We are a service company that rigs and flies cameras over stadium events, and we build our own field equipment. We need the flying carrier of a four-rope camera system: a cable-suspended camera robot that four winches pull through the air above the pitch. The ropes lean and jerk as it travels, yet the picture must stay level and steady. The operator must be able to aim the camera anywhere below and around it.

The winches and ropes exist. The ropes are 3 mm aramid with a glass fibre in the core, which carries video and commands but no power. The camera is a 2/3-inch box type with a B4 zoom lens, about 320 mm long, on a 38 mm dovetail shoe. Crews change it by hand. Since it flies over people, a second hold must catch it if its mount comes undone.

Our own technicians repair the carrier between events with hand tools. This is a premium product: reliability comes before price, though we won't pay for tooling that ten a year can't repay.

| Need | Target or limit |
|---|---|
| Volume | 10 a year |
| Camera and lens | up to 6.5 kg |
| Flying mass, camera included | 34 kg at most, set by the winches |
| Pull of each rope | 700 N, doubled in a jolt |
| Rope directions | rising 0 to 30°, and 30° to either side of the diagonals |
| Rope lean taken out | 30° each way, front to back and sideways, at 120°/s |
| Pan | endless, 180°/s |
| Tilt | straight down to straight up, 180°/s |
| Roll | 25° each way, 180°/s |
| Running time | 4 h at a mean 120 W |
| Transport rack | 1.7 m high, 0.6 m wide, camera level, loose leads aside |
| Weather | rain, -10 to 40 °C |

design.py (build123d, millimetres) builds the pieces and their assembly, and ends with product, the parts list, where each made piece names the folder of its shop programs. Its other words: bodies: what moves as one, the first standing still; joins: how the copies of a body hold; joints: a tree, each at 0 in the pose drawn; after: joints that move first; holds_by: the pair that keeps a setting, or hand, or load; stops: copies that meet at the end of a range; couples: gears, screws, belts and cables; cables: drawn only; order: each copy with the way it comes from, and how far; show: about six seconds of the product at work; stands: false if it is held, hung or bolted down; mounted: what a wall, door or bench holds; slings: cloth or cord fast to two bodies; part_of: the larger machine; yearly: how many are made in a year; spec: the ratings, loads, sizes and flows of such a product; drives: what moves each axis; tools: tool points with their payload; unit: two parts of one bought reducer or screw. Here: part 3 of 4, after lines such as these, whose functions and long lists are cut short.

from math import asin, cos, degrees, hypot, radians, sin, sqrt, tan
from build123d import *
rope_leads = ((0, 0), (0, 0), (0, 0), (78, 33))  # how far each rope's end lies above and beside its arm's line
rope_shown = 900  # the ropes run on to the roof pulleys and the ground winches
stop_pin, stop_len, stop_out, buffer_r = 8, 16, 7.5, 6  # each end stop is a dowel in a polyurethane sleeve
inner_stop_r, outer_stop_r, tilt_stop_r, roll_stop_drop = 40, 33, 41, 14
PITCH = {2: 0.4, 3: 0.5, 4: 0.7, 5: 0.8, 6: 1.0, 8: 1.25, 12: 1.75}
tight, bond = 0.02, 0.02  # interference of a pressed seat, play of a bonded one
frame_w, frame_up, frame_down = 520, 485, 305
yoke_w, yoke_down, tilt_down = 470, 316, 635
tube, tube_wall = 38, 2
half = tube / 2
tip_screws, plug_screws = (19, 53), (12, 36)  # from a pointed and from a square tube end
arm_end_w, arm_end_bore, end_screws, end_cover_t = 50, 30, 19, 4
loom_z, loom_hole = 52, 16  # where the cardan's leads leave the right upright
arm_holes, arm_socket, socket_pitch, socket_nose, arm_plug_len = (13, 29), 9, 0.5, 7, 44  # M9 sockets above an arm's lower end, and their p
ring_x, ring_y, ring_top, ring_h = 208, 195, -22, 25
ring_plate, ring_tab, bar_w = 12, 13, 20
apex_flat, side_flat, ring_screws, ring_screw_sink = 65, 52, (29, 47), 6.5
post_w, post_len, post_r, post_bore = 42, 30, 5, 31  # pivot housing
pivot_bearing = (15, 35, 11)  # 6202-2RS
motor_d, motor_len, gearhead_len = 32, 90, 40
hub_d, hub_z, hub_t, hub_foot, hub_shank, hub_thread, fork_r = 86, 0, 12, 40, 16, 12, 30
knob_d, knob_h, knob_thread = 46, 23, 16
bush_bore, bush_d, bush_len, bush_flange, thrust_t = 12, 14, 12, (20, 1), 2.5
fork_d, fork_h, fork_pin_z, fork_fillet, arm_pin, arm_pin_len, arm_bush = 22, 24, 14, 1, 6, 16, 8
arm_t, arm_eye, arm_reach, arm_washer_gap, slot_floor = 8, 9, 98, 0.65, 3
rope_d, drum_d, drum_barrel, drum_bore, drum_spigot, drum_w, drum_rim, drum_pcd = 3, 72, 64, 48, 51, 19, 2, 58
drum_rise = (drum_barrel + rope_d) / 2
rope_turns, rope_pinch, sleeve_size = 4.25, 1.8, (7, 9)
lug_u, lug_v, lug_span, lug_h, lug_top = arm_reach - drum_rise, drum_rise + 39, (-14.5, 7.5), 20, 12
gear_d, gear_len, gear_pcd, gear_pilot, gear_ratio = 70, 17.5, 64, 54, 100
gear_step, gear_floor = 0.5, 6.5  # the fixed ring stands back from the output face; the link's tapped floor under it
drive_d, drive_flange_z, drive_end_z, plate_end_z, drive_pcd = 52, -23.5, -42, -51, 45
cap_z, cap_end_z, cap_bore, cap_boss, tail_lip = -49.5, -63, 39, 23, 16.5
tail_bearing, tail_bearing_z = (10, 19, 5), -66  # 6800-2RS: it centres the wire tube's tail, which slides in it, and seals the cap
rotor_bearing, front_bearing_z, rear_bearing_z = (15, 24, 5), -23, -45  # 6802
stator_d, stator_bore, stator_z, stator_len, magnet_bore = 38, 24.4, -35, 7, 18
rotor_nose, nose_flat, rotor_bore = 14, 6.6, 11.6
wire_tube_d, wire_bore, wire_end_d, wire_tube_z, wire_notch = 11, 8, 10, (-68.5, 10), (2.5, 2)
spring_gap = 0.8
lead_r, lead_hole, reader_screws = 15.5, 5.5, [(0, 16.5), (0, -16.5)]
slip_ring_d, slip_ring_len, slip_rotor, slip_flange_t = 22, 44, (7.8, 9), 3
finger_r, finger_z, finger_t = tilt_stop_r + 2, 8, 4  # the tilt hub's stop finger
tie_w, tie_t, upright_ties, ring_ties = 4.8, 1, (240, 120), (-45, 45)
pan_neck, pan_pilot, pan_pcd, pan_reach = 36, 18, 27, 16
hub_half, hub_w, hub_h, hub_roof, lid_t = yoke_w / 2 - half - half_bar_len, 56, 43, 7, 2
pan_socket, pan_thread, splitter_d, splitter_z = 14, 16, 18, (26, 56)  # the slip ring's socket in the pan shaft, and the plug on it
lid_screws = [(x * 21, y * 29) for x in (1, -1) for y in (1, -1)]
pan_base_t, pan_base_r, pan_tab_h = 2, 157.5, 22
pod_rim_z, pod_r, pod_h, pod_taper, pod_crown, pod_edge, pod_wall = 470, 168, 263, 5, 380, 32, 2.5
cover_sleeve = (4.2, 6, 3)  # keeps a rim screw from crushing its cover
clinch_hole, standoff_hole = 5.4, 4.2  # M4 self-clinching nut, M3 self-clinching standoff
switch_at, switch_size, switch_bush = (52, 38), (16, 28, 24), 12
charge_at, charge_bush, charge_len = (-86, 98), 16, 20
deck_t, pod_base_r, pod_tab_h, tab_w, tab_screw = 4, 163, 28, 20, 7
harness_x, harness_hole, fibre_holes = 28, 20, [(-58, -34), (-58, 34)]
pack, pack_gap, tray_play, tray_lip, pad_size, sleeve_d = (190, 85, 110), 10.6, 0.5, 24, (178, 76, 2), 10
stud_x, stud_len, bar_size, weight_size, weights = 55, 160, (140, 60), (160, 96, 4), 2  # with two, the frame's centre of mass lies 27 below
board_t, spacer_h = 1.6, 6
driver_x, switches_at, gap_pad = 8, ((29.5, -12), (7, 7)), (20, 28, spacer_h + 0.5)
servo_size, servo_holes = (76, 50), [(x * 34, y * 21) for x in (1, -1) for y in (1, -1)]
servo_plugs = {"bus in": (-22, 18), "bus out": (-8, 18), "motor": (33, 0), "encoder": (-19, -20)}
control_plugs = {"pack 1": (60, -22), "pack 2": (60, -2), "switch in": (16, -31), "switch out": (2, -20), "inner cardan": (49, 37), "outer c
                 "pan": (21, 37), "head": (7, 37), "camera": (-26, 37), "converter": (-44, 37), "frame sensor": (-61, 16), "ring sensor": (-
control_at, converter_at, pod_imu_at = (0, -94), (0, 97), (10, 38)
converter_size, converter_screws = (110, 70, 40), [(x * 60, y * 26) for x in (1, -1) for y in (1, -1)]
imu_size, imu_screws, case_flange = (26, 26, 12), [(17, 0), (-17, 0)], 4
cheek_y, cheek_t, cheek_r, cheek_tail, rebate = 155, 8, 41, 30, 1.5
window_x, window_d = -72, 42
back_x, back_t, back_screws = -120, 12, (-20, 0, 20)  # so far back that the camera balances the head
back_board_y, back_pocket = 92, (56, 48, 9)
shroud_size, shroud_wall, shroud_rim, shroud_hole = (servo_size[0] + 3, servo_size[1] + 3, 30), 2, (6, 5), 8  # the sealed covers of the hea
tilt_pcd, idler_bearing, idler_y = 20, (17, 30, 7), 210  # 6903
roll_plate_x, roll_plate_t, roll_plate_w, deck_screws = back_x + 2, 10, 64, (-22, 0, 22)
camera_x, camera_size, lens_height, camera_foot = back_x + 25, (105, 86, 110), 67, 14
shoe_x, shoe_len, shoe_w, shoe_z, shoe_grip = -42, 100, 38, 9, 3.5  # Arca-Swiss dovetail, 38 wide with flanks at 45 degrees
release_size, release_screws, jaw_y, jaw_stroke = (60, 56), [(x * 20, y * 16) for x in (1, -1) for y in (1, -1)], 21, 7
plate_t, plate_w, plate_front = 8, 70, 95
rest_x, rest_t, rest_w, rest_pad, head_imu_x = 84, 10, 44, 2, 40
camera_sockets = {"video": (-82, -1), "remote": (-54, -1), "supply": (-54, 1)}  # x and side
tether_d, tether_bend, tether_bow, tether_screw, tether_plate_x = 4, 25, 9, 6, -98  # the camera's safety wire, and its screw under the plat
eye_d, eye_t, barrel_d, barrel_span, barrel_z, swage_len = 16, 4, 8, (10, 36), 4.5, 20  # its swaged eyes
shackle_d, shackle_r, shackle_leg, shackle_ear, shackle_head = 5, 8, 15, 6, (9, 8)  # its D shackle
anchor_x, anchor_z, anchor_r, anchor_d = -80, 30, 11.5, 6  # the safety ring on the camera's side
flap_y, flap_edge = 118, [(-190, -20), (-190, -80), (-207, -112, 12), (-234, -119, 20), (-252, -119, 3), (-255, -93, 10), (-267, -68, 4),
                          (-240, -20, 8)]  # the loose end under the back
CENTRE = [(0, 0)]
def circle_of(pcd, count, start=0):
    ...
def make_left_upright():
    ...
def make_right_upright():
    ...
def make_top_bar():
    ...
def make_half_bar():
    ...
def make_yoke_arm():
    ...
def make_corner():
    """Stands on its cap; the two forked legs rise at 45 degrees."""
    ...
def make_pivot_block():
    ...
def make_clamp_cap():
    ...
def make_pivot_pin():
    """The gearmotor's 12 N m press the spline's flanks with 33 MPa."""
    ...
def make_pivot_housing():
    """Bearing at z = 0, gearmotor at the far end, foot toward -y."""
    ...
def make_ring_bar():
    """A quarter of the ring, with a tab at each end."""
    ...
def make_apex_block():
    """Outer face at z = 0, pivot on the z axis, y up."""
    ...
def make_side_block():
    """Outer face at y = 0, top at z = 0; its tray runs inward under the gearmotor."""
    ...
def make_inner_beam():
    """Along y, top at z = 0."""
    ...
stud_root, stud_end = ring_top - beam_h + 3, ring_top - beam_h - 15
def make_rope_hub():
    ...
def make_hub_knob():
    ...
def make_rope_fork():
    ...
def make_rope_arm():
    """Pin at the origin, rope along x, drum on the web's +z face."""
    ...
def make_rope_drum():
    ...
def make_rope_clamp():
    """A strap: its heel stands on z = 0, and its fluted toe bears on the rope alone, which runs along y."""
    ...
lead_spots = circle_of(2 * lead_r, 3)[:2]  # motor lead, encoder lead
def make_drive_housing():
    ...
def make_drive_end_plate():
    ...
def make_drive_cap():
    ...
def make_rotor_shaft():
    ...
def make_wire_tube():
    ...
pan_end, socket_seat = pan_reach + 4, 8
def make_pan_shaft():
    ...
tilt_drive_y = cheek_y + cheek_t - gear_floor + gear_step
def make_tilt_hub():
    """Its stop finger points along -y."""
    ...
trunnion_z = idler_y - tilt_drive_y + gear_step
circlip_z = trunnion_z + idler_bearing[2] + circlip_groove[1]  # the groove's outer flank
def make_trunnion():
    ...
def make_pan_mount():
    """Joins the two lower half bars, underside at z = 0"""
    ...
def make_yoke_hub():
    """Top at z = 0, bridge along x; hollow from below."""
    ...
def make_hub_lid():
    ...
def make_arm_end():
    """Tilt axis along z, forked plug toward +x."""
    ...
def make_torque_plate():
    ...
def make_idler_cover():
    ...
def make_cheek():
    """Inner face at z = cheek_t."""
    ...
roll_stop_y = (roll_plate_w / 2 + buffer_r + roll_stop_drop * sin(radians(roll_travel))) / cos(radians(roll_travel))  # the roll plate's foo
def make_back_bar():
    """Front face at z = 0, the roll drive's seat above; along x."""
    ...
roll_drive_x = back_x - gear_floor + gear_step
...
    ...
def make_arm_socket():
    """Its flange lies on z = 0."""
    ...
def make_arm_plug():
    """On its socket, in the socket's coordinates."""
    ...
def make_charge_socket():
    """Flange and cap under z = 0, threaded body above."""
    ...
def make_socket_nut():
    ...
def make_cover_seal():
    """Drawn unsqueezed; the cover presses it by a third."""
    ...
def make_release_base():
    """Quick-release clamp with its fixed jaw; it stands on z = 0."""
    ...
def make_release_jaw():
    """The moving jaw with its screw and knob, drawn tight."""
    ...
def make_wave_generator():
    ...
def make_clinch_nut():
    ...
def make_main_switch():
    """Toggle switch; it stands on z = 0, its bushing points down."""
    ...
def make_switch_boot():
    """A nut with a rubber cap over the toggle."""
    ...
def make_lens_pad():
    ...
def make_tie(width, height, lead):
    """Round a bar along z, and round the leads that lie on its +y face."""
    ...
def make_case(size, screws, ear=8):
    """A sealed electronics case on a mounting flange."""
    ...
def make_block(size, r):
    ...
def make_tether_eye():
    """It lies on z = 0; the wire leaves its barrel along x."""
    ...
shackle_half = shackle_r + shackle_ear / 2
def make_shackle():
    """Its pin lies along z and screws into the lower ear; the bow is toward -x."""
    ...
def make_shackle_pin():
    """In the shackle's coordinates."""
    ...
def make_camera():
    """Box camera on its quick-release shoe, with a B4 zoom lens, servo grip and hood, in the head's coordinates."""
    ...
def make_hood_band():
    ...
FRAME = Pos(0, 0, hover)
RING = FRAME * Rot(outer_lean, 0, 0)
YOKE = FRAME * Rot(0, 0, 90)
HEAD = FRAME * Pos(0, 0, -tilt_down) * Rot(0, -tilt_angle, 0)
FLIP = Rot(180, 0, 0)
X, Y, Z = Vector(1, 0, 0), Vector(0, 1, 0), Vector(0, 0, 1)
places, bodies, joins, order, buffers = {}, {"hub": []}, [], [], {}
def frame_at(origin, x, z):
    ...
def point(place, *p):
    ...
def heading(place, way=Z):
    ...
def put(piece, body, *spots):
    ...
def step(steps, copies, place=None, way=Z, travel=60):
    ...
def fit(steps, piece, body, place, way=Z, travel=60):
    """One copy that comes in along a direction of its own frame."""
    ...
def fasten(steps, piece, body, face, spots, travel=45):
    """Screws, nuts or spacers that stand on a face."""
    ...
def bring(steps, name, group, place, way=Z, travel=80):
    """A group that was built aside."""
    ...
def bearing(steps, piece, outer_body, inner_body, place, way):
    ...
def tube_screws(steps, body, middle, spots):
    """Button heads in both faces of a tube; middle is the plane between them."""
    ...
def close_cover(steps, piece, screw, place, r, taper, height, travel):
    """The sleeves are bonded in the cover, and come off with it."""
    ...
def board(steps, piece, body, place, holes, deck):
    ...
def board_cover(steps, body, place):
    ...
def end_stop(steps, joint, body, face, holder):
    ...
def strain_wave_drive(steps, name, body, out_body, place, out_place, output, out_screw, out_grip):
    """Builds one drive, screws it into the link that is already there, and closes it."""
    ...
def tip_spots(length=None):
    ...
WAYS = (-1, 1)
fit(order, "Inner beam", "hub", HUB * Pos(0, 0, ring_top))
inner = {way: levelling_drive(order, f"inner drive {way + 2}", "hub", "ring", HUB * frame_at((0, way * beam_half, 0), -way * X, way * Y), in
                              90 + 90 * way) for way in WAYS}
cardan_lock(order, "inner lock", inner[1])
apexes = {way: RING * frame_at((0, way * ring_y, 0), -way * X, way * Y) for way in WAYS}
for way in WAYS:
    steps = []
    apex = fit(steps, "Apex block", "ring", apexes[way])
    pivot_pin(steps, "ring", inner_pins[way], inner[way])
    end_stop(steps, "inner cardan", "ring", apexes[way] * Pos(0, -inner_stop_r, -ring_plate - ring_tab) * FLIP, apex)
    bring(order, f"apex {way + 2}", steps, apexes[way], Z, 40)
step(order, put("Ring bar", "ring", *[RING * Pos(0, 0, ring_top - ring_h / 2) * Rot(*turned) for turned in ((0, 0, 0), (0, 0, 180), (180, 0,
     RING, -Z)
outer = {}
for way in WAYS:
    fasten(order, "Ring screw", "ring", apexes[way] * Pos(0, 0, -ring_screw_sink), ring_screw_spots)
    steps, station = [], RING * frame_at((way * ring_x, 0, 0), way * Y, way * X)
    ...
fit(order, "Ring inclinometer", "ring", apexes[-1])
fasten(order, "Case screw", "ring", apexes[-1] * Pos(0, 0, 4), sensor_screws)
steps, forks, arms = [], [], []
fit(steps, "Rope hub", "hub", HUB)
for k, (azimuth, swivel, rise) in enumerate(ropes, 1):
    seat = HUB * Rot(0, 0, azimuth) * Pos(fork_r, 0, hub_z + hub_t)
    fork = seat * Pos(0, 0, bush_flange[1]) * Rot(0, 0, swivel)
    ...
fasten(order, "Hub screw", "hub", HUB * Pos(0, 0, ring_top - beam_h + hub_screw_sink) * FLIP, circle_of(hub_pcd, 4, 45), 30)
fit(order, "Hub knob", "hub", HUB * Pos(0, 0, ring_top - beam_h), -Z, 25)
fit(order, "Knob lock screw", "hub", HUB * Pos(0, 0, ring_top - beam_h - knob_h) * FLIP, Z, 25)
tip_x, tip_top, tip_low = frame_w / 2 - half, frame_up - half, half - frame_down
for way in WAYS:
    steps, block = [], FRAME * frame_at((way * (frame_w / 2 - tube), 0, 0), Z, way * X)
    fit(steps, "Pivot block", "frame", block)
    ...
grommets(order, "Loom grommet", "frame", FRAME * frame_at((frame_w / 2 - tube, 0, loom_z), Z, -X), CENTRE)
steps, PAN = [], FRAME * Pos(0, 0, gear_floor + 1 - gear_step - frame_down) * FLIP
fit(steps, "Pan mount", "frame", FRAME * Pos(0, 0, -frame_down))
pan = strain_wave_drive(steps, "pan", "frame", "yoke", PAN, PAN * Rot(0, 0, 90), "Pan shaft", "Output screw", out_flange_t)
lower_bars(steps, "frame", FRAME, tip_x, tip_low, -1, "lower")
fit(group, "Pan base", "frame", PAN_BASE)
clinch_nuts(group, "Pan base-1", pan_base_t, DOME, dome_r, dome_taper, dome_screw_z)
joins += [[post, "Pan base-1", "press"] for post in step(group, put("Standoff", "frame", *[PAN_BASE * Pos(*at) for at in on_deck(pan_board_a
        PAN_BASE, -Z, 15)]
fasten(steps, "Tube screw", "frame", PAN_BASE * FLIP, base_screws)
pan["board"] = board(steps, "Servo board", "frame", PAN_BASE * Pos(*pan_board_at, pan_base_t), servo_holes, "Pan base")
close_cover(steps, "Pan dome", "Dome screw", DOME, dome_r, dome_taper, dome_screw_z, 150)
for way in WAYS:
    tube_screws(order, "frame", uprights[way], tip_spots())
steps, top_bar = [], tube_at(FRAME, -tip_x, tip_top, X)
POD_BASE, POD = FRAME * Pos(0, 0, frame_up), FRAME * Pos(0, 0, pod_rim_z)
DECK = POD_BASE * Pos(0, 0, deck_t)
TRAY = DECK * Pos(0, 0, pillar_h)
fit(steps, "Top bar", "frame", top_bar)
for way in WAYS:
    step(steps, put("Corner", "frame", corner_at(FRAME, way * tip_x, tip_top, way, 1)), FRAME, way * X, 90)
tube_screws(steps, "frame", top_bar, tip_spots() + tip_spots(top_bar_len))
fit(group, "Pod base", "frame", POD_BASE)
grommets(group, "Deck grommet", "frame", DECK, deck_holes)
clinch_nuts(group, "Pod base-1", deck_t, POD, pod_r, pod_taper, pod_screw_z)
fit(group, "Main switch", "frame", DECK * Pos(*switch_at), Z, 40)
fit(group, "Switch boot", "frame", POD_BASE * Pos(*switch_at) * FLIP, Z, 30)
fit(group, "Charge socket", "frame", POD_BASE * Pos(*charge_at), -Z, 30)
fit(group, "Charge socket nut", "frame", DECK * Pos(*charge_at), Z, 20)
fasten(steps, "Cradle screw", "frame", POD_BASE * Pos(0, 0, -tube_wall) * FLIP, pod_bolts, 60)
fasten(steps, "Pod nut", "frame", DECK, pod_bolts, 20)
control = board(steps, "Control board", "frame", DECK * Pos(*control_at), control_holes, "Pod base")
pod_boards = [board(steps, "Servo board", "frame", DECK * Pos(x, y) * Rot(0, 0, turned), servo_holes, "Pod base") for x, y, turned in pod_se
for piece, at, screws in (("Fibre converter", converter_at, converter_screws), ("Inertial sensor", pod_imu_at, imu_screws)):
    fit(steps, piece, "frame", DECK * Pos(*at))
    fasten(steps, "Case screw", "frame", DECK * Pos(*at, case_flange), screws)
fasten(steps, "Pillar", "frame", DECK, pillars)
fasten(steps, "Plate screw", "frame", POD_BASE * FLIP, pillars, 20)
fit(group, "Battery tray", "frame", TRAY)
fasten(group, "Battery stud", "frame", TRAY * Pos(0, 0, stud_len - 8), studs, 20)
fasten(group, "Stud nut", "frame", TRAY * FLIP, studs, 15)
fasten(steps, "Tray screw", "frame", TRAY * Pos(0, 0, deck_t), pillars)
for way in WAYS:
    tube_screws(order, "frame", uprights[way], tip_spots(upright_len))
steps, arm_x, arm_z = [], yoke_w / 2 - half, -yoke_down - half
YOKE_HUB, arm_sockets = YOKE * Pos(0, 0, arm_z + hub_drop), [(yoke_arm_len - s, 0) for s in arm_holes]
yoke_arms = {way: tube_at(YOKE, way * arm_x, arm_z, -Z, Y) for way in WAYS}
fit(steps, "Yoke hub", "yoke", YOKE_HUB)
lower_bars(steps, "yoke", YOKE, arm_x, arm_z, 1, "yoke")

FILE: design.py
for way in WAYS:
    fit(steps, "Yoke arm", "yoke", yoke_arms[way], X, 90)
    tube_screws(steps, "yoke", yoke_arms[way], tip_spots())
    fasten(steps, "Arm socket", "yoke", yoke_arms[way] * Pos(0, 0, half), arm_sockets, 15)
bring(order, "yoke", steps, FRAME, -Z, 30)
fasten(order, "Yoke screw", "yoke", YOKE_HUB * Pos(0, 0, -hub_roof) * FLIP, circle_of(pan_pcd, 6), 60)
LID = YOKE_HUB * Pos(0, 0, -hub_h - lid_t)
fit(order, "Lead splitter", "yoke", PAN, Z, 40)
fit(order, "Hub lid", "yoke", LID, -Z, 30)
fasten(order, "Lid screw", "yoke", LID * FLIP, [(y, x) for x, y in lid_screws], 15)

# Head
head, BACK = [], HEAD * frame_at((back_x, 0, 0), Y, -X)
ROLL = HEAD * frame_at((roll_drive_x, 0, 0), Y, X)
cheeks = {way: HEAD * frame_at((0, way * (cheek_y + cheek_t), 0), X, -way * Y) for way in WAYS}
arm_ends = {way: FRAME * frame_at((0, way * arm_x, -tilt_down), Z, way * Y) for way in WAYS}
fit(head, "Back bar", "tilt frame", BACK)
for way in WAYS:
    end_stop(head, "roll", "tilt frame", BACK * Pos(way * roll_stop_y, roll_stop_drop) * FLIP, "Back bar-1")
roll = strain_wave_drive(head, "roll", "tilt frame", "cradle", ROLL, ROLL, "Roll plate", "Long drive screw", roll_reach)
steps = []
fit(steps, "Cheek", "tilt frame", cheeks[-1])
tilt = strain_wave_drive(steps, "tilt", "tilt frame", "yoke", HEAD * frame_at((0, -tilt_drive_y, 0), -X, -Y), arm_ends[-1] * Pos(0, 0, tilt_drive_y - arm_x),
                         "Tilt hub", "Tilt hub screw", finger_z + finger_t)
end_stop(steps, "tilt", "tilt frame", cheeks[-1] * Pos(-tilt_stop_r, 0) * FLIP, "Cheek-1")
bring(head, "drive cheek", steps, cheeks[-1], -Z, 30)
steps, trunnion = [], cheeks[1] * Pos(0, 0, gear_floor) * FLIP
fit(steps, "Cheek", "tilt frame", cheeks[1])
fit(steps, "Trunnion", "tilt frame", trunnion, -Z, 80)
fasten(steps, "Output screw", "tilt frame", trunnion * Pos(0, 0, -5) * FLIP, circle_of(gear_pcd, 4, -22.5))
# The idler bearing sits between the trunnion's shoulder and a circlip; its outer ring floats in the greased bore, so that the yoke isn't sprung
joins.append([bearing(steps, "Idler bearing", "yoke", "tilt frame", trunnion * Pos(0, 0, trunnion_z), Z)[1], "Trunnion-1", "press"])
joins.append([fit(steps, "Idler circlip", "tilt frame", trunnion * Pos(0, 0, circlip_z), Z, 15), "Trunnion-1", "snap"])
bring(head, "idler cheek", steps, cheeks[1], -Z, 30)
for way, drive in zip(WAYS, (tilt, roll)):
    fasten(head, "Cheek screw", "tilt frame", cheeks[way] * FLIP, [(back_x - back_t / 2, y) for y in back_screws], 25)
    seat = BACK * Pos(way * back_board_y, 0, back_t) * Rot(0, 0, 90 + 90 * way)
    drive["board"] = board(head, "Servo board", "tilt frame", seat, servo_holes, "Back bar")
    board_cover(head, "tilt frame", seat)
PLATE = HEAD * Pos(0, 0, -lens_height)
SOLE = PLATE * Pos(0, 0, -plate_t) * FLIP
fit(head, "Camera plate", "cradle", PLATE, -Z, 20)
fasten(head, "Cradle screw", "cradle", SOLE, [(roll_plate_x + roll_plate_t / 2, y) for y in deck_screws], 25)
REST = HEAD * frame_at((rest_x, 0, 0), Y, X)
fit(head, "Lens rest", "cradle", REST, Y, 25)
fasten(head, "Cheek screw", "cradle", SOLE, [(rest_x, 14), (rest_x, -14)], 25)
joins.append([fit(head, "Lens pad", "cradle", REST, Y, 25), "Lens rest-1", "glue"])
fit(head, "Inertial sensor", "cradle", PLATE * Pos(head_imu_x, 0), Z, 20)
fasten(head, "Case screw", "cradle", PLATE * Pos(head_imu_x, 0, case_flange), imu_screws, 20)
steps, RELEASE = [], PLATE * Pos(shoe_x, 0)
release = step(steps, put("Quick release", "cradle", RELEASE) + put("Quick release jaw", "jaw", RELEASE))
steps.append({"put": put("Camera", "cradle", HEAD), "path": [[round(v * s, 3) for v in heading(HEAD, way)] for way, s in ((Y, shoe_grip), (Z, 30))],
              "aside": {release[1]: [0, jaw_stroke, 0]}})
joins.append(["Camera-1", release[0], "clamp"])
bring(head, "camera", steps, HEAD)
fasten(head, "Cheek screw", "cradle", SOLE, [(shoe_x + x, y) for x, y in release_screws], 25)
# The camera flies over people: a safety wire ties it to its plate, should the quick release come undone
SHACKLE = HEAD * frame_at((anchor_x, camera_size[1] / 2 + anchor_r, anchor_z - shackle_leg - shackle_r + (shackle_d + anchor_d) / 2), -Z, Y)
camera_eye, plate_eye = SHACKLE * Pos(0, 0, shackle_ear - shackle_half), SOLE * Pos(tether_plate_x, 0) * Rot(0, 0, -90)
fit(head, "Tether eye", "cradle", plate_eye, Z, 15)
fasten(head, "Tether screw", "cradle", plate_eye * Pos(0, 0, eye_t), CENTRE, 20)
joins.append([fit(head, "Shackle", "cradle", SHACKLE, -X, 30), "Camera-1", "linked"])
fit(head, "Tether eye", "tether eye", camera_eye, X, 15)
fit(head, "Shackle pin", "cradle", SHACKLE, Z, 25)
fit(head, "Rain cover top", "tilt frame", HEAD, Z, 120)
fit(head, "Rain cover bottom", "tilt frame", HEAD, -Z, 120)
fit(head, "Cover flap", "tilt frame", HEAD * Plane.XZ.offset(flap_y).location, Z, 70)
tapes = [fit(head, "Seam tape", "tilt frame", HEAD * Rot(turned, 0, 0), Y, 20) for turned in (0, 180)]
head.append({"put": put("Hood band", "tilt frame", HEAD), "in_place": "wound"})
# The cover is of coated cloth. Each half is pressed hot over a pad, where a sailmaker would sew it from flat panels
# The halves are sewn together behind the pivots only. Ahead of them hook-and-loop tape closes the seams, and the elastic band, sewn to the lower half,
# slips over the upper one, which then folds back from the camera
joins += [["Rain cover top-1", "Rain cover bottom-1", "sew"], ["Hood band-1", "Rain cover bottom-1", "sew"], ["Cover flap-1", "Rain cover bottom-1", "sew"],
          *[[tape, "Rain cover bottom-1", "sew"] for tape in tapes]]
end_spots = circle_of(2 * end_screws * sqrt(2), 4, 45)
for way, block, cover_plate in ((-1, "Arm end", "Torque plate"), (1, "Idler end", "Idler cover")):
    steps = []
    fit(steps, block, "yoke", arm_ends[way])
    fit(steps, cover_plate, "yoke", arm_ends[way] * Pos(0, 0, half))
    fasten(steps, "Plate screw", "yoke", arm_ends[way] * Pos(0, 0, half + end_cover_t), end_spots)
    bring(head, block.lower(), steps, arm_ends[way])
fasten(head, "Plate screw", "yoke", arm_ends[-1] * Pos(0, 0, half + end_cover_t), circle_of(tilt_pcd, 6))
bring(order, "head", head, FRAME, -Z, 80)
for way in WAYS:
    tube_screws(order, "yoke", arm_ends[way], [(arm_end_w / 2 + s, 0) for s in plug_screws])
    fasten(order, "Arm plug", "yoke", yoke_arms[way] * Pos(0, 0, half), arm_sockets, 15)

# Batteries, trim and the pod's cover
PACKS = TRAY * Pos(0, 0, deck_t + pad_size[2])
pack_spots = [(0, way * (pack[1] + pack_gap) / 2) for way in WAYS]
joins += [[pad, "Battery tray-1", "glue"] for pad in fasten(order, "Battery pad", "frame", TRAY * Pos(0, 0, deck_t), pack_spots, 160)]
joins += [[sleeve, f"Battery stud-{k}", "glue"] for k, sleeve in enumerate(fasten(order, "Stud sleeve", "frame", TRAY * Pos(0, 0, deck_t), studs, 160), 1)]
fasten(order, "Battery pack", "frame", PACKS, pack_spots, 160)
fit(order, "Battery bar", "frame", PACKS * Pos(0, 0, pack[2]))
for k in range(weights):
    fit(order, "Trim weight", "frame", PACKS * Pos(0, 0, pack[2] + deck_t + k * weight_size[2]))
STACK = PACKS * Pos(0, 0, pack[2] + deck_t + weights * weight_size[2])
fasten(order, "Stud washer", "frame", STACK, studs)
fasten(order, "Knurled nut", "frame", STACK * Pos(0, 0, 0.5), studs)
close_cover(order, "Pod cover", "Pod screw", POD, pod_r, pod_taper, pod_screw_z, 260)


# ---- Electrics
# Battery rail: two lithium-ion packs, 25.2 V (29.4 V full), 5 A running and 18 A at a peak. Each has an XT60 plug, a 20 A fuse and an ideal diode on the
#   control board, so that neither charges the other and either bears the peak alone. Both then pass the 20 A main switch, on two stud terminals.
#   Each pack's own charge lead goes to the sealed socket under the pod, so the pod stays shut for charging.
# Motor rail: the battery rail through two MOSFET pairs in series, 3 A running and 16 A at a peak. The converter's run contact holds one on, the processor the
#   other; it reads the rail behind each, and won't arm if one has failed shut. Each raises the rail in 0.1 s, with 0.6 A. The stop button is on the desk;
#   its signal comes through the rope's fibre, and its loss opens the rail. There is no brake and no fan: unpowered, the frame hangs upright by its weight.
#   Four branches carry the rail and CAN, each with a 5 A fuse and a Micro-Fit plug of its own: inner cardan 4.8 A at a peak, outer cardan 4.8 A, pan 2.4 A,
#   and tilt with roll 4 A.
# Camera rail: the control board's step-down converter behind a 5 A fuse, 12 V, 4 A. Camera and lens have a JST VH plug, which fits no other socket;
#   fibre converter and sensors have their own leads.
# Logic rails: 3.3 V, 0.2 A on each board, and 5 V, 0.15 A on each servo board for its encoder.
# Each of the seven motors (1.5 A rated) has its own servo board, motor lead and encoder lead. The board reads two phases by shunts and holds the current
#   to 2.4 A (cardan, pan) or 2 A (tilt, roll); the two motors of a cardan axis get the same torque order, and a bias against each other that takes up the play.
# All encoders are absolute and keep their place without power (the gearmotors' count turns); they talk BiSS-C on shielded RS-422 pairs.
# The pod's inertial sensor and the ring inclinometer go to the control board, the camera's inertial sensor to the tilt servo board.
# The slip ring has three 2 A rings for each pole of the motor and camera rails, two for CAN, and four for the camera's RS-422 control line.
# That line (zoom, focus, iris, shading) runs from the converter through the slip ring to the camera's remote socket, and on to the lens's servo grip.
# Video runs from the camera through the slip ring to the converter, and on through the fibres of ropes 3 and 4.
# The head unplugs at four differently keyed sockets on the yoke's arms, the yoke at the pan socket. Leads are threaded with their crimp contacts on,
#   which then click into the plug's or socket's housing, and come out again with a pin tool.
cables = []
bus_d, supply_d, video_d, motor_lead_d, encoder_lead_d, signal_d, pack_lead_d, plug_h = 4.5, 4, 4, 3, 3, 2, 6, 9


def along(body, place, *points, bend=0):
    """Corner points of a cable on one body."""
    return [(body, (place * Pos(*p)).position, bend) for p in points]


def cable(d, *stretches, finish="black rubber"):
    """Straights joined by bends of four diameters or more; where corners lie close, one smooth curve."""
    corners = [corner for stretch in stretches for corner in stretch]
    legs = [b[1] - a[1] for a, b in zip(corners, corners[1:])]
    want = [0, *[max(bend, 4 * d) * tan(radians(a.get_angle(b) / 2)) for (_, _, bend), a, b in zip(corners[1:], legs, legs[1:])], 0]
    room = [min(1, leg.length / (a + b + 0.01)) for leg, a, b in zip(legs, want, want[1:])]
    through = []
    for k, (body, at, _) in enumerate(corners):
        cut = want[k] * min(room[max(k - 1, 0):k + 1])
        for n, side in ((k - 1, -1), (k, 1)):
            if 0 <= n < len(legs):
                way = legs[n].normalized()
                p = at + way * side * cut
                if not through or (p - Vector(through[-1][1])).length > 1.5:
                    through.append([body, [round(v, 2) for v in p], [round(v, 3) for v in way]])
    cables.append({"d": d, "finish": finish, "through": through})


def socket(body, place, at, rise):
    """From a board's socket straight up."""
    return along(body, place, (*at, plug_h), (*at, rise))


def in_frame(*points, bend=0):
    return along("frame", FRAME, *points, bend=bend)


def in_head(*points, body="tilt frame", bend=0):
    return along(body, HEAD, *points, bend=bend)


def at_back(*points, bend=0):
    """x from the back bar's front face."""
    return along("tilt frame", HEAD * Pos(back_x, 0, 0), *points, bend=bend)


def on_deck_at(height, *spots):
    return along("frame", DECK, *[(x, y, height) for x, y in spots])


# Ropes: the loaded turn lies next to the arm, the tail goes under the clamp; the fibre leaves the braid before the clamp and passes beside it
tail_z, tail_end, fibre_u = lug_top + rope_pinch / 2, lug_v + lug_h / 2, lug_u + lug_span[1] - 2
for k, (arm, (up, aside)) in enumerate(zip(arms, rope_leads), 1):
    body, steps_round = f"arm {k}", round(8 * rope_turns)
    coil = [(270 - 45 * n, rope_d * n / 8) for n in range(steps_round + 1)]
    tail = [(lug_u, tail_end + 20, tail_z), (107, 159, -23)] if k == 1 else [(lug_u, tail_end + 20, tail_z)]
    cable(rope_d, along(body, arm, (lug_u, lug_v - lug_h, tail_z), *tail, bend=15), finish="#23231f plastic")
    cables[-1]["through"][:0] = [[body, point(arm, rope_shown, up, aside), heading(arm, (arm_reach - rope_shown, -up, -aside))]] + [
        [body, point(arm, arm_reach + drum_rise * cos(radians(a)), drum_rise * (1 + sin(radians(a))), z), heading(arm, (sin(radians(a)), -cos(radians(a)), 0))]
        for a, z in coil]
    fit(order, "Rope stop sleeve", body, arm * frame_at((lug_u, tail_end, tail_z), X, Y), Z, 15)


def rope_fibre(k):
    """From where it leaves the braid to past the clamp."""
    return along(f"arm {k}", arms[k - 1], (lug_u, drum_rise + 6, tail_z), (lug_u, drum_rise + 14, tail_z), (fibre_u, lug_v - lug_h / 2, tail_z + 0.5),
                 (fibre_u, tail_end + 18, tail_z + 0.5))


spare_fibre = rope_fibre(1) + along("arm 1", arms[0], (78, 139, -29), (90, 168, -42), bend=80)
cable(1.5, spare_fibre)
plug_way = spare_fibre[-1][1] - spare_fibre[-2][1]
step(order, put("Fibre plug", "arm 1", Plane(spare_fibre[-1][1], z_dir=plug_way).location), FRAME, plug_way, 20)

# In the pod
for (x, y), name, side in zip(pack_spots, ("pack 1", "pack 2"), WAYS):
    out, back = (pack[0] / 2 + 26, y), (-pack[0] / 2 - 22, y)
    cable(pack_lead_d, along("frame", PACKS, (pack[0] / 2, y, 60), (*out, 60)), on_deck_at(44, out, (106, control_at[1] + control_plugs[name][1] + 10)),
          socket("frame", control, control_plugs[name], 38)[::-1])
    cable(supply_d, along("frame", PACKS, (-pack[0] / 2, y, 60), (*back, 60)), on_deck_at(52, back, (charge_at[0] - 26, charge_at[1] - 4 * side)),
          *[on_deck_at(z, (charge_at[0] + 2.5 * side, charge_at[1])) for z in (48, charge_len - deck_t)])
for name, side in (("switch in", 1), ("switch out", -1)):
    pole = (switch_at[0], switch_at[1] - 8 * side)
    cable(supply_d, socket("frame", control, control_plugs[name], 44), on_deck_at(52, pole), on_deck_at(switch_size[2], pole))
for name, first, second in (("inner cardan", 1, 3), ("outer cardan", 0, 2)):
    cable(bus_d, socket("frame", control, control_plugs[name], 36), socket("frame", pod_boards[first], servo_plugs["bus in"], 40)[::-1])
    cable(bus_d, socket("frame", pod_boards[first], servo_plugs["bus out"], 32), socket("frame", pod_boards[second], servo_plugs["bus in"], 32)[::-1])
converter_face = converter_at[1] - converter_size[1] / 2
cable(supply_d, socket("frame", control, control_plugs["converter"], 42), on_deck_at(50, (-40, 20)),
      on_deck_at(28, (-40, converter_face - 18), (-40, converter_face)))
cable(signal_d, socket("frame", control, control_plugs["frame sensor"], 20), on_deck_at(28, (pod_imu_at[0], -10)),
      on_deck_at(8, (pod_imu_at[0], 10), (pod_imu_at[0], pod_imu_at[1] - imu_size[1] / 2)))

# The cardan's loom runs inside the right upright; the two fibre leads hang outside it
inside, bar_under = frame_w / 2 - tube, frame_up - tube


def loom(n):
    """Lead n of the bundle, from its hole in the deck to the ring."""
    u, v, x = 3 * (n % 3 - 1), 3 * (n // 3 - 1), tip_x - 6
    return [*on_deck_at(24, (harness_x + u, v)), *in_frame((harness_x + u, v, tip_top - 7 + u), (x + u, v, tip_top - 7 + u), (x + u, v, loom_z - u),
            (inside - 18, v, loom_z - u)),
            *in_frame((inside - 34 + u, 50 + v, loom_z - u), bend=20), *along("ring", RING, (160 + u, 62 + v, 20), bend=25)]

def fibre_lead(n):
    (x, y), v = fibre_holes[n], 10 + 2.6 * n
    sag = [(x, y, bar_under - 8), (x + 40, y * 0.7, bar_under - 16)] if n else [(x, y, bar_under - 12), (10, -24, bar_under - 20), (110, -12, bar_under - 5)]
    return [*on_deck_at(24, (x, y)), *in_frame(*sag, (inside - 7, v, bar_under - 3), bend=20),
            *in_frame((inside - 8, v, 360), bend=150), *in_frame(*[(inside - 1.3, v, z) for z in upright_ties]), *in_frame((inside - 18, v + 6, 36), bend=150),
            *along("ring", RING, (165, 56 + v, 16), (100, 40 + v, 10), bend=25)]


def ring_bar_middle(sx, sy):
    """On a ring bar's centre line: z runs along the bar toward its apex, y is up."""
    centre = (apex_flat + ring_y - bar_w / sqrt(2)) / 2
    return RING * frame_at((sx * (centre + 6), sy * (centre - 6), ring_top - ring_h / 2), (-sy, -sx, 0), (-sx, sy, 0))


def on_ring_bar(sx, sy, across):
    return along("ring", ring_bar_middle(sx, sy), *[(across, ring_h / 2 + 1.5, s) for s in ring_ties])


def rear_way(across):
    return [*on_ring_bar(1, 1, across), *along("ring", RING, *[(x, ring_y + 8 + across, ring_top + 12) for x in (36, -36)]), *on_ring_bar(-1, 1, -across)[::-1],
            *along("ring", RING, (-150, 56, 4))]


cardan_leads = (
    (outer[1], []),
    (inner[1], along("ring", RING, (112, 96, 0), (84, 70, 14), bend=25)),
    (outer[-1], None),
    (inner[-1], along("ring", RING, (146, 34, 28), (150, -22, 26), (128, -62, -16), (84, -92, -8), bend=25)),
)
for k, (drive, way) in enumerate(cardan_leads):
    gland = along(drive["on"], drive["motor"], (motor_d / 2 + 28, 0, 7 - motor_len), (motor_d / 2 + 5, 0, 7 - motor_len))
    cable(motor_lead_d, socket("frame", pod_boards[k], servo_plugs["motor"], 24), loom(2 * k), rear_way(1.5) if way is None else way, gland)
    cable(encoder_lead_d, socket("frame", pod_boards[k], servo_plugs["encoder"], 24), loom(2 * k + 1), rear_way(-1.5) if way is None else way, gland)
cable(signal_d, socket("frame", control, control_plugs["ring sensor"], 20), loom(8), along("ring", RING, (176, 30, 32), (184, -50, 20), bend=20),
      on_ring_bar(1, -1, 0),
      along("ring", apexes[-1], (28, 0, -8), (22, 68, 4), (0, 68, 10), (0, post_w / 2 + 34, 10)))
for n, k in enumerate((3, 4)):
    cable(2.5, on_deck_at(14, (-50 + 6 * n, converter_face), (-50 + 6 * n, converter_face - 14)), fibre_lead(n),
          along(f"arm {k}", arms[k - 1], (10, 22, 24), (lug_u - 28, tail_end + 24, 26), bend=15), rope_fibre(k)[::-1])
for piece, body, spots in (("Upright tie", "frame", [("Right upright-1", FRAME * frame_at((tip_x, 0, z), Y, Z)) for z in upright_ties]),
                           ("Ring tie", "ring", [(f"Ring bar-{k}", ring_bar_middle(*side) * Pos(0, 0, s))
                                   for k, side in ((1, (1, 1)), (3, (1, -1)), (4, (-1, 1))) for s in ring_ties])):
    for bar, place in spots:
        order.append({"put": put(piece, body, place), "in_place": "tied"})
        joins.append([order[-1]["put"][0], bar, "tie"])

# The harness inside the left upright to the slip ring
channel_x, ring_lead_z, hub_under = -50, -200, arm_z - 8


def harness(y, layer=0):
    """Two layers of leads; the second lies outside the first round the frame's corners."""
    u = 4.5 * layer
    x, z = 8 - tip_x - u, tip_top - 8 + u
    return [*on_deck_at(40 + u, (2 - harness_x - u, y)), *in_frame((2 - harness_x - u, y, z), (x, y, z), (x, y, tip_low + 8 - u),
            (channel_x - 22, y, tip_low + 8 - u), (channel_x + u, y, tip_low + 4 - u / 2), (channel_x + u, y, ring_lead_z - u))]


def to_slip_ring(y, layer=0):
    return harness(y, layer) + in_frame((-sqrt((slip_ring_d / 2) ** 2 - y ** 2), y, ring_lead_z - 4.5 * layer))


cable(bus_d, socket("frame", control, control_plugs["pan"], 32), harness(4.3)[:-1], in_frame((channel_x, 4.3, -240)),
      socket("frame", pan["board"], servo_plugs["bus in"], 56)[::-1])
cable(bus_d, socket("frame", control, control_plugs["head"], 32), to_slip_ring(2.3, 1))
cable(supply_d, socket("frame", control, control_plugs["camera"], 32), to_slip_ring(0))
cable(video_d, on_deck_at(28, (-18, converter_face), (-18, converter_face - 24)), to_slip_ring(-4.1))
cable(supply_d, on_deck_at(28, (-29, converter_face), (-29, converter_face - 24)), to_slip_ring(-2.1, 1))  # the camera's control line
cable(6, along("yoke", PAN, (0, 0, slip_ring_z + slip_rotor[1]), (0, 0, pan_end - socket_seat + 0.5)))
for drive, body, way, rise in ((pan, "frame", [in_frame((50, 30, -212)), in_frame((-28, 20, -216))], 26),
                               (tilt, "tilt frame", [at_back((15, -78, 46), (-62, -62, 46)), at_back((15, -80, 50), (-62, -100, 50))], 42),
                               (roll, "tilt frame", [at_back((-84, 44, 0)), at_back((-86, 18, 14), (-76, 70, 12))], 42)):
    for spot, name, d, between in zip(lead_spots, ("motor", "encoder"), (motor_lead_d, encoder_lead_d), way):
        cable(d, along(body, drive["place"], (*spot, plate_end_z - board_t), (*spot, cap_end_z - 14)), between,
              socket(body, drive["board"], servo_plugs[name], rise)[::-1])


# Down the yoke's arms to their sockets, and from the plugs into the rain cover
def arm_lead(d, way, n):
    """Lays the lead inside the yoke, and gives the start of the one outside."""
    y, z = 8 * n - 4, arm_holes[n] + arm_end_w / 2 - tilt_down
    cable(d, along("yoke", YOKE, (way * (splitter_d / 2 - 1), y, hub_under - 4), (way * (arm_x - 8), y, hub_under), (way * (arm_x - 8), y - 8, z + 60),
                   (way * arm_x, 6 * n - 10, z), (way * arm_x, half - 10, z)))
    return along("yoke", YOKE, (way * arm_x, half + arm_plug_len, z), (way * arm_x, half + arm_plug_len + 16, z))


def camera_socket(name):
    x, side = camera_sockets[name]
    return in_head((x, side * (camera_size[1] / 2 + 34), 0), (x, side * (camera_size[1] / 2 + 10), 0), body="cradle")


cable(bus_d, arm_lead(bus_d, 1, 1), in_head((-92, 208, 72), (window_x, 204, 4), bend=30), in_head((window_x, 126, 4)),
      at_back((15, 114, 46), (-62, 110, 46)), socket("tilt frame", roll["board"], servo_plugs["bus in"], 42)[::-1])
cable(supply_d, arm_lead(supply_d, 1, 0), in_head((-96, 214, 48), (window_x + 6, 210, -8), bend=30), in_head((window_x, 146, -8)),
      in_head((-90, 112, -54), bend=16), camera_socket("supply"))
cable(bus_d, socket("tilt frame", roll["board"], servo_plugs["bus out"], 44), at_back((-64, 40, -48), (-64, -60, -48)),
      socket("tilt frame", tilt["board"], servo_plugs["bus in"], 48)[::-1])
cable(signal_d, socket("tilt frame", tilt["board"], servo_plugs["bus out"], 36), at_back((-90, -30, 8), (-90, 0, 0), (wire_tube_z[0], 0, 0)),
      in_head((camera_x - 5, 0, 0), (camera_x - 5, -52, -20), (camera_x + 20, -50, -56), (head_imu_x, -50, -58), (head_imu_x, -imu_size[1] / 2, -60),
              body="cradle"))  # it twists in the roll drive's bore
cable(supply_d, arm_lead(supply_d, -1, 0), along("yoke", FRAME, (-60, -204, -678), (42, -200, -738), (-34, -198, -748), bend=16),
      in_head((window_x + 12, -204, 0), bend=16), in_head((window_x, -146, 0)), in_head((-70, -112, -54), bend=16), camera_socket("remote"))
cable(signal_d + 1, in_head((-20, camera_size[1] / 2, 0), (-20, 62, 0), (26, 62, 0), body="cradle"))  # camera to the lens's servo grip
cable(video_d, arm_lead(video_d, -1, 1), along("yoke", FRAME, (-146, -210, -586), (-144, -198, -656), bend=30),
      in_head((window_x + 10, -194, 10), bend=16), in_head((window_x - 6, -146, 10)), in_head((-92, -122, -64), bend=16), camera_socket("video"))
cable(2.5, in_head((-226, -102, 12), (-246, -116, 44), (-262, -116, 6), (-248, -116, -40), (-238, -116, -75), (-260, -116, -89), (-278, -116, -85),
                   (-272, -116, -103), (-260, -114, -89), bend=8))  # the cover's drawcord
# The safety wire bows round the plate's edge, so that the shoe can slide to balance the camera
wire_end = (barrel_span[1] - swage_len, 0, barrel_z)
cable(tether_d, along("tether eye", camera_eye, wire_end, (45, 0, barrel_z), (59, 4, barrel_z + tether_bow), bend=tether_bend),
      along("cradle", plate_eye, (camera_size[1] / 2 + anchor_r + tether_bow, 0, barrel_z), wire_end, bend=tether_bend), finish="stainless steel")

SCREWS = {
    "Tube screw": "ISO7380 M4x8", "Dome screw": "ISO7380 M4x8", "Pod screw": "ISO7380 M4x10", "Knob lock screw": "ISO7380 M5x16",
    "Slip ring screw": "ISO4762 M3x40", "Plate screw": "ISO7380 M4x12", "Clamp screw": "ISO4762 M5x40", "Pin screw": "ISO10642 M3x10",
    "Motor screw": "ISO4762 M4x10", "Housing screw": "ISO4762 M4x25", "Ring screw": "ISO4762 M6x16", "Case screw": "ISO4762 M3x8",
    "Drum screw": "ISO7380 M3x16", "Rope clamp screw": "ISO4762 M4x20", "Keeper screw": "ISO4762 M3x25", "Hub screw": "ISO4762 M5x25",
    "Mount screw": "ISO4762 M3x30", "Output screw": "ISO4762 M3x12", "Tilt hub screw": "ISO4762 M3x20", "Long drive screw": "ISO4762 M3x25",
    "Encoder screw": "ISO4762 M2x5", "Board screw": "ISO4762 M3x12", "Tray screw": "ISO10642 M4x12", "Yoke screw": "ISO4762 M4x16",
    "Lid screw": "ISO4762 M3x8", "Cheek screw": "ISO4762 M4x16", "Cradle screw": "ISO4762 M5x16", "Tether screw": "ISO4762 M6x12",
}


def standard_screw(piece):
    kind, size = SCREWS[piece].split(" M")
    return make_screw(kind, *map(int, size.split("x")))


def copies(piece, shape):
    return [place * shape for place in places[piece]]


if __name__ == "__main__":
    assembly = Compound(children=[
        *copies("Inner beam", make_inner_beam()),  # Inner beam
        *copies("Pivot housing", make_pivot_housing()),  # Pivot housing
        *copies("Gearmotor", make_gearmotor_case()),  # Gearmotor
        *copies("Gearmotor shaft", make_gearmotor_shaft()),  # Gearmotor shaft
        *copies("Motor screw", standard_screw("Motor screw")),  # Motor screw
        *copies("Pivot bearing outer ring", make_bearing_ring(pivot_bearing, True)),  # Pivot bearing outer ring
        *copies("Pivot bearing inner ring", make_bearing_ring(pivot_bearing, False)),  # Pivot bearing inner ring
        *copies("Housing screw", standard_screw("Housing screw")),  # Housing screw
        *copies("Cardan lock", make_lock_body()),  # Cardan lock
        *copies("Cardan lock pin", make_lock_pin()),  # Cardan lock pin
        *copies("Apex block", make_apex_block()),  # Apex block
        *copies("Pivot pin", make_pivot_pin()),  # Pivot pin
        *copies("Pin screw", standard_screw("Pin screw")),  # Pin screw
        *copies("Stop pin", make_rod(stop_pin, 0, stop_len)),  # Stop pin
        *copies("Stop buffer", make_ring(stop_pin - 0.2, 2 * buffer_r, 0, stop_out)),  # Stop buffer
        *copies("Ring bar", make_ring_bar()),  # Ring bar
        *copies("Ring screw", standard_screw("Ring screw")),  # Ring screw
        *copies("Side block", make_side_block()),  # Side block
        *copies("Ring inclinometer", make_ring_sensor()),  # Ring inclinometer
        *copies("Case screw", standard_screw("Case screw")),  # Case screw
        *copies("Rope hub", make_rope_hub()),  # Rope hub
        *copies("Fork bush", make_fork_bush()),  # Fork bush
        *copies("Rope arm", make_rope_arm()),  # Rope arm
        *copies("Arm bush", make_ring(arm_pin + 0.03, arm_bush + 1.5 * tight, -arm_t / 2, arm_t / 2)),  # Arm bush
        *copies("Rope drum", make_rope_drum()),  # Rope drum
        *copies("Drum screw", standard_screw("Drum screw")),  # Drum screw
        *copies("Rope keeper", make_ring(3.2, 6, 0, drum_w)),  # Rope keeper
        *copies("Keeper screw", standard_screw("Keeper screw")),  # Keeper screw
        *copies("Rope clamp", make_rope_clamp()),  # Rope clamp
        *copies("Rope clamp screw", standard_screw("Rope clamp screw")),  # Rope clamp screw
        *copies("Friction washer", make_ring(6.4, 12, 0, 0.5)),  # Friction washer
        *copies("Rope fork", make_rope_fork()),  # Rope fork
        *copies("Arm bolt", make_arm_bolt()),  # Arm bolt
        *copies("Arm nut", make_lock_nut(5)),  # Arm nut
        *copies("Thrust washer", make_ring(8.2, 18, 0, thrust_t)),  # Thrust washer
        *copies("Fork nut", make_lock_nut(8)),  # Fork nut
        *copies("Hub screw", standard_screw("Hub screw")),  # Hub screw
        *copies("Hub knob", make_hub_knob()),  # Hub knob
        *copies("Knob lock screw", standard_screw("Knob lock screw")),  # Knob lock screw
        *copies("Pivot block", make_pivot_block()),  # Pivot block
        *copies("Left upright", make_left_upright()),  # Left upright
        *copies("Clamp cap", make_clamp_cap()),  # Clamp cap
        *copies("Clamp screw", standard_screw("Clamp screw")),  # Clamp screw
        *copies("Right upright", make_right_upright()),  # Right upright
        *copies("Loom grommet", make_grommet(loom_hole, tube_wall, 12.5, 19, 1.5)),  # Loom grommet
        *copies("Pan mount", make_pan_mount()),  # Pan mount
        *copies("Drive housing", make_drive_housing()),  # Drive housing
        *copies("Rotor bearing outer ring", make_bearing_ring(rotor_bearing, True)),  # Rotor bearing outer ring
        *copies("Rotor bearing inner ring", make_bearing_ring(rotor_bearing, False)),  # Rotor bearing inner ring
        *copies("Motor stator", make_stator()),  # Motor stator
        *copies("Rotor shaft", make_rotor_shaft()),  # Rotor shaft
        *copies("Motor rotor", make_ring(magnet_bore, stator_bore - 0.8, stator_z - 1, stator_z + stator_len + 1)),  # Motor rotor
        *copies("Drive end plate", make_drive_end_plate()),  # Drive end plate
        *copies("Preload spring", make_ring(20.4, 23.7, 0, spring_gap)),  # Preload spring
        *copies("Output bearing", make_output_bearing()),  # Output bearing
        *copies("Flexspline", make_flexspline()),  # Flexspline
        *copies("Circular spline", make_circular_spline()),  # Circular spline
        *copies("Wave generator", make_wave_generator()),  # Wave generator
        *copies("Mount screw", standard_screw("Mount screw")),  # Mount screw
        *copies("Pan shaft", make_pan_shaft()),  # Pan shaft
        *copies("Wire tube", make_wire_tube()),  # Wire tube
        *copies("Output screw", standard_screw("Output screw")),  # Output screw
        *copies("Motor encoder disc", make_ring(rotor_nose, 19.5, plate_end_z + 0.5, -48)),  # Motor encoder disc
        *copies("Encoder reader", make_encoder_reader()),  # Encoder reader
        *copies("Encoder screw", standard_screw("Encoder screw")),  # Encoder screw
        *copies("Output encoder disc", make_output_disc()),  # Output encoder disc
        *copies("Disc screw", make_set_screw(3, 4)),  # Disc screw
        *copies("Drive cap", make_drive_cap()),  # Drive cap
        *copies("Tail bearing outer ring", make_bearing_ring(tail_bearing, True)),  # Tail bearing outer ring
        *copies("Tail bearing inner ring", make_bearing_ring(tail_bearing, False)),  # Tail bearing inner ring
        *copies("Cap grommet", make_grommet(lead_hole, 2, 3.2, 7.6, 1)),  # Cap grommet
        *copies("Slip ring stator", make_slip_ring_stator()),  # Slip ring stator
        *copies("Slip ring rotor", make_slip_ring_rotor()),  # Slip ring rotor
        *copies("Board spacer", make_ring(3.2, 6, 0, spacer_h)),  # Board spacer
        *copies("Slip ring screw", standard_screw("Slip ring screw")),  # Slip ring screw
        *copies("Pan socket", make_pan_socket()),  # Pan socket
        *copies("Half bar", make_half_bar()),  # Half bar
        *copies("Corner", make_corner()),  # Corner
        *copies("Tube screw", standard_screw("Tube screw")),  # Tube screw
        *copies("Pan base", make_pan_base()),  # Pan base
        *copies("Clinch nut", make_clinch_nut()),  # Clinch nut
        *copies("Standoff", make_ring(3, standoff_hole, 0, pan_base_t + spacer_h)),  # Standoff
        *copies("Thermal pad", make_block(gap_pad, 0.5)),  # Thermal pad
        *copies("Servo board", make_servo_board()),  # Servo board
        *copies("Pan dome", make_pan_dome()),  # Pan dome
        *copies("Cover sleeve", make_ring(*cover_sleeve[:2], -cover_sleeve[2], 0)),  # Cover sleeve
        *copies("Dome screw", standard_screw("Dome screw")),  # Dome screw
        *copies("Top bar", make_top_bar()),  # Top bar
        *copies("Pod base", make_pod_base()),  # Pod base
        *copies("Deck grommet", make_grommet(harness_hole, deck_t, 15, 23, 1.5)),  # Deck grommet
        *copies("Main switch", make_main_switch()),  # Main switch
        *copies("Switch boot", make_switch_boot()),  # Switch boot
        *copies("Charge socket", make_charge_socket()),  # Charge socket
        *copies("Charge socket nut", make_socket_nut()),  # Charge socket nut
        *copies("Cradle screw", standard_screw("Cradle screw")),  # Cradle screw
        *copies("Pod nut", make_lock_nut(5)),  # Pod nut
        *copies("Control board", make_control_board()),  # Control board
        *copies("Board screw", standard_screw("Board screw")),  # Board screw
        *copies("Fibre converter", make_case(converter_size, converter_screws)),  # Fibre converter
        *copies("Inertial sensor", make_case(imu_size, imu_screws)),  # Inertial sensor
        *copies("Pillar", make_pillar()),  # Pillar
        *copies("Plate screw", standard_screw("Plate screw")),  # Plate screw
        *copies("Battery tray", make_battery_tray()),  # Battery tray
        *copies("Battery stud", make_rod(6, -stud_len, 0)),  # Battery stud
        *copies("Stud nut", make_lock_nut(6)),  # Stud nut
        *copies("Tray screw", standard_screw("Tray screw")),  # Tray screw
        *copies("Yoke hub", make_yoke_hub()),  # Yoke hub
        *copies("Yoke arm", make_yoke_arm()),  # Yoke arm
        *copies("Arm socket", make_arm_socket()),  # Arm socket
        *copies("Arm plug", make_arm_plug()),  # Arm plug
        *copies("Yoke screw", standard_screw("Yoke screw")),  # Yoke screw
        *copies("Hub lid", make_hub_lid()),  # Hub lid
        *copies("Lead splitter", make_lead_splitter()),  # Lead splitter
        *copies("Lid screw", standard_screw("Lid screw")),  # Lid screw
        *copies("Back bar", make_back_bar()),  # Back bar
        *copies("Roll plate", make_roll_plate()),  # Roll plate
        *copies("Long drive screw", standard_screw("Long drive screw")),  # Long drive screw
        *copies("Cheek", make_cheek()),  # Cheek
        *copies("Tilt hub", make_tilt_hub()),  # Tilt hub
        *copies("Tilt hub screw", standard_screw("Tilt hub screw")),  # Tilt hub screw
        *copies("Trunnion", make_trunnion()),  # Trunnion
        *copies("Cheek screw", standard_screw("Cheek screw")),  # Cheek screw
        *copies("Board cover", make_board_cover()),  # Board cover
        *copies("Cover seal", make_cover_seal()),  # Cover seal
        *copies("Cover grommet", make_grommet(shroud_hole, shroud_wall, 4.5, 11, 1.5)),  # Cover grommet
        *copies("Camera plate", make_camera_plate()),  # Camera plate
        *copies("Lens rest", make_lens_rest()),  # Lens rest
        *copies("Lens pad", make_lens_pad()),  # Lens pad
        *copies("Camera", make_camera()),  # Camera
        *copies("Quick release", make_release_base()),  # Quick release
        *copies("Quick release jaw", make_release_jaw()),  # Quick release jaw
        *copies("Tether eye", make_tether_eye()),  # Tether eye
        *copies("Tether screw", standard_screw("Tether screw")),  # Tether screw
        *copies("Shackle", make_shackle()),  # Shackle
        *copies("Shackle pin", make_shackle_pin()),  # Shackle pin
        *copies("Rain cover top", make_rain_cover_top()),  # Rain cover top
        *copies("Rain cover bottom", make_rain_cover_bottom()),  # Rain cover bottom
        *copies("Cover flap", make_cover_flap()),  # Cover flap
        *copies("Seam tape", make_seam_tape()),  # Seam tape
        *copies("Hood band", make_hood_band()),  # Hood band
        *copies("Arm end", make_arm_end()),  # Arm end
        *copies("Torque plate", make_torque_plate()),  # Torque plate
        *copies("Idler end", make_arm_end()),  # Idler end
        *copies("Idler bearing outer ring", make_bearing_ring(idler_bearing, True)),  # Idler bearing outer ring
        *copies("Idler bearing inner ring", make_bearing_ring(idler_bearing, False)),  # Idler bearing inner ring
        *copies("Idler circlip", make_circlip()),  # Idler circlip
        *copies("Idler cover", make_idler_cover()),  # Idler cover
        *copies("Battery pad", make_block(pad_size, 0.5)),  # Battery pad
        *copies("Stud sleeve", make_ring(6.1, sleeve_d, 0, pack[2] - 1)),  # Stud sleeve
        *copies("Battery pack", make_block(pack, 4)),  # Battery pack
        *copies("Battery bar", make_battery_bar()),  # Battery bar
        *copies("Trim weight", make_trim_weight()),  # Trim weight
        *copies("Stud washer", make_ring(6.4, 12, 0, 0.5)),  # Stud washer
        *copies("Knurled nut", make_knurled_nut()),  # Knurled nut
        *copies("Pod cover", make_pod_cover()),  # Pod cover
        *copies("Pod screw", standard_screw("Pod screw")),  # Pod screw
        *copies("Rope stop sleeve", make_ring(rope_d, sleeve_size[0], 0, sleeve_size[1])),  # Rope stop sleeve
        *copies("Fibre plug", make_fibre_plug()),  # Fibre plug
        *copies("Upright tie", make_tie(tube, tube, 2.5)),  # Upright tie
        *copies("Ring tie", make_tie(bar_w, ring_h, 3)),  # Ring tie
    ])


def made(material, finish, *names, **more):
    return {name: {"folder": name.lower().replace(" ", "_"), "material": material, "finish": finish, **more} for name in names}


def bought(name, finish, material, grams, **more):
    return {"bought": name, "finish": finish, "material": material, "grams": grams, **more}


def threads(male, d, pitch, spots, z0, z1):
    return [{"male": male, "d": d, "pitch": pitch, "from": [x, y, z0], "to": [x, y, z1]} for x, y in spots]


def hinge(name, on, moves, place, way, span=None, **more):
    return {"name": name, "type": "hinge", "on": on, "moves": moves, "at": point(place, 0, 0, 0), "axis": heading(place, way),
            **({"range": list(span)} if span else {}), **more}


def about(drawn, travel):
    return -travel - drawn, travel - drawn


BLACK = "black anodised"
GEARMOTOR = ("brushless servo motor 32 mm, IP65, 24 V 40 W, with 111:1 gearhead, square flange, splined shaft and multi-turn absolute BiSS-C encoder, "
             "8 N m rated, 12 N m peak")
MOTOR = "frameless brushless motor 38 x 7, 24 V, 0.1 N m rated, 0.32 N m peak"

REDUCER = "strain wave reducer size 14, ratio 100, hat type, with sealed crossed roller output bearing"
SLIP_RING = "capsule slip ring 22 mm with flange, 18 x 2 A and an HD-SDI coaxial channel"
PLUNGER = "index plunger with side flange and rest position, 6 mm pin, 8 mm stroke"
QUICK_RELEASE = "Arca-Swiss quick-release clamp, 60 mm, with a captive screw knob"
HARDWARE = {"Arm nut": "ISO7040 M5", "Pod nut": "ISO7040 M5", "Stud nut": "ISO7040 M6", "Fork nut": "ISO7040 M8", "Knurled nut": "DIN466 M6",
            "Stop pin": f"ISO2338 {stop_pin}x{stop_len}", "Friction washer": "DIN137 M6", "Stud washer": "DIN137 M6", "Clinch nut": "CLINCH M4",
            "Standoff": "STANDOFF M3x8", "Disc screw": "ISO4026 M3x4", "Battery stud": f"ROD M6x{stud_len}"}
BEARINGS = {"Pivot": 6202, "Rotor": 6802, "Tail": 6800, "Idler": 6903}
head_drives = {"pan": pan, "tilt": tilt, "roll": roll}

product = {
    "name": "Cable-suspended camera robot: flying carrier of an outdoor four-rope stadium camera",
    "yearly": 10,
    "pieces": {
        **made("aluminium 6061-T6", BLACK, "Left upright", "Right upright", "Top bar", "Half bar", "Corner", "Pivot block", "Clamp cap",
               "Pivot housing", "Rope drum", "Rope clamp", "Pan mount", "Yoke hub",
               "Arm end", "Drive housing", "Drive end plate", "Drive cap", "Cheek", "Back bar", "Roll plate", "Camera plate", "Lens rest"),
        **made("aluminium 7075-T6", BLACK, "Ring bar", "Apex block", "Side block", "Inner beam", "Rope arm", "Pan shaft", "Tilt hub", "Trunnion"),
        **made("aluminium 5052-H32", BLACK, "Pod base", "Pan base", "Battery tray", "Battery bar", "Hub lid", "Torque plate"),
        **made("aluminium 5052-H32", "aluminium", "Idler cover"),
        **made("aluminium 6061-T6", "aluminium", "Pillar"),
        "Idler end": {"folder": "arm_end", "material": "aluminium 6061-T6", "finish": "aluminium"},
        **made("aluminium 6061-T6", BLACK, "Yoke arm", threads=threads(False, arm_socket, socket_pitch, arm_sockets, half, half - tube_wall)),
        **made("aluminium 6061-T6", BLACK, "Rope hub", threads=threads(True, hub_thread, PITCH[hub_thread], CENTRE, stud_end, stud_root - 3) + threads(False, 5,
                PITCH[5], CENTRE, stud_end, stud_end + 10)),
        **made("aluminium 6061-T6", "red anodised", "Hub knob", threads=threads(False, hub_thread, PITCH[hub_thread], CENTRE, -1, -knob_thread)),
        **made("stainless steel 303", "stainless steel", "Rotor shaft"),
        **made("stainless steel 304", "stainless steel", "Wire tube"),
        **made("alloy steel 42CrMo4", "nickel", "Pivot pin", "Rope fork"),  # as sold, 30 HRC
        **made("PA12", "black paint", "Board cover"),
        **made("mild steel S235", "zinc steel", "Trim weight"),
        **made("ABS", "#141416 paint", "Pod cover", "Pan dome"),
        **made("fabric", "#1a1a1b plastic", "Rain cover top", "Rain cover bottom", "Cover flap"),
        **made("FR4", "green", "Servo board", "Control board"),
        **{name: {"bought": size, "finish": "stainless steel"} for name, size in (SCREWS | HARDWARE).items()},
        "Ring screw": {"bought": SCREWS["Ring screw"], "finish": "zinc steel"},  # class 10.9, zinc flake, 13 kN: the ring's joints hold by friction
        **{f"{name} bearing {ring} ring": {"bought": f"BEARING {number}"} for name, number in BEARINGS.items() for ring in ("outer", "inner")},
        "Arm bolt": bought("shoulder screw ISO 7379 6 x 16, M5", "stainless steel", "stainless steel 304", 8,
                           threads=threads(True, 5, 0.8, CENTRE, -arm_pin_len, -9.5 - arm_pin_len)),
        "Fork bush": bought("flanged PTFE-lined stainless bush 12 x 14 x 12", "stainless steel", "stainless steel 316", 5),
        "Arm bush": bought("PTFE-lined stainless bush 6 x 8 x 8", "stainless steel", "stainless steel 316", 1.3),
        "Rope keeper": bought(f"round spacer 3.2 x 6 x {drum_w}", "black anodised", "aluminium 6061-T6", 1),
        "Rope stop sleeve": bought("crimp stop sleeve for 3 mm rope", "aluminium", "aluminium 5052-H32", 0.8),
        "Stop buffer": bought("polyurethane tube 8 x 12, 95 Shore A", "black rubber", "TPU", 0.6),
        "Cardan lock": bought(PLUNGER, "black anodised", "aluminium 6061-T6", 16),
        "Cardan lock pin": bought(PLUNGER, "black plastic", "stainless steel 303", 10),
        "Quick release": bought(QUICK_RELEASE, "black anodised", "aluminium 6061-T6", 75, threads=threads(False, 4, PITCH[4], release_screws, 0, shoe_z)),
        "Quick release jaw": bought(QUICK_RELEASE, "black anodised", "aluminium 6061-T6", 30),
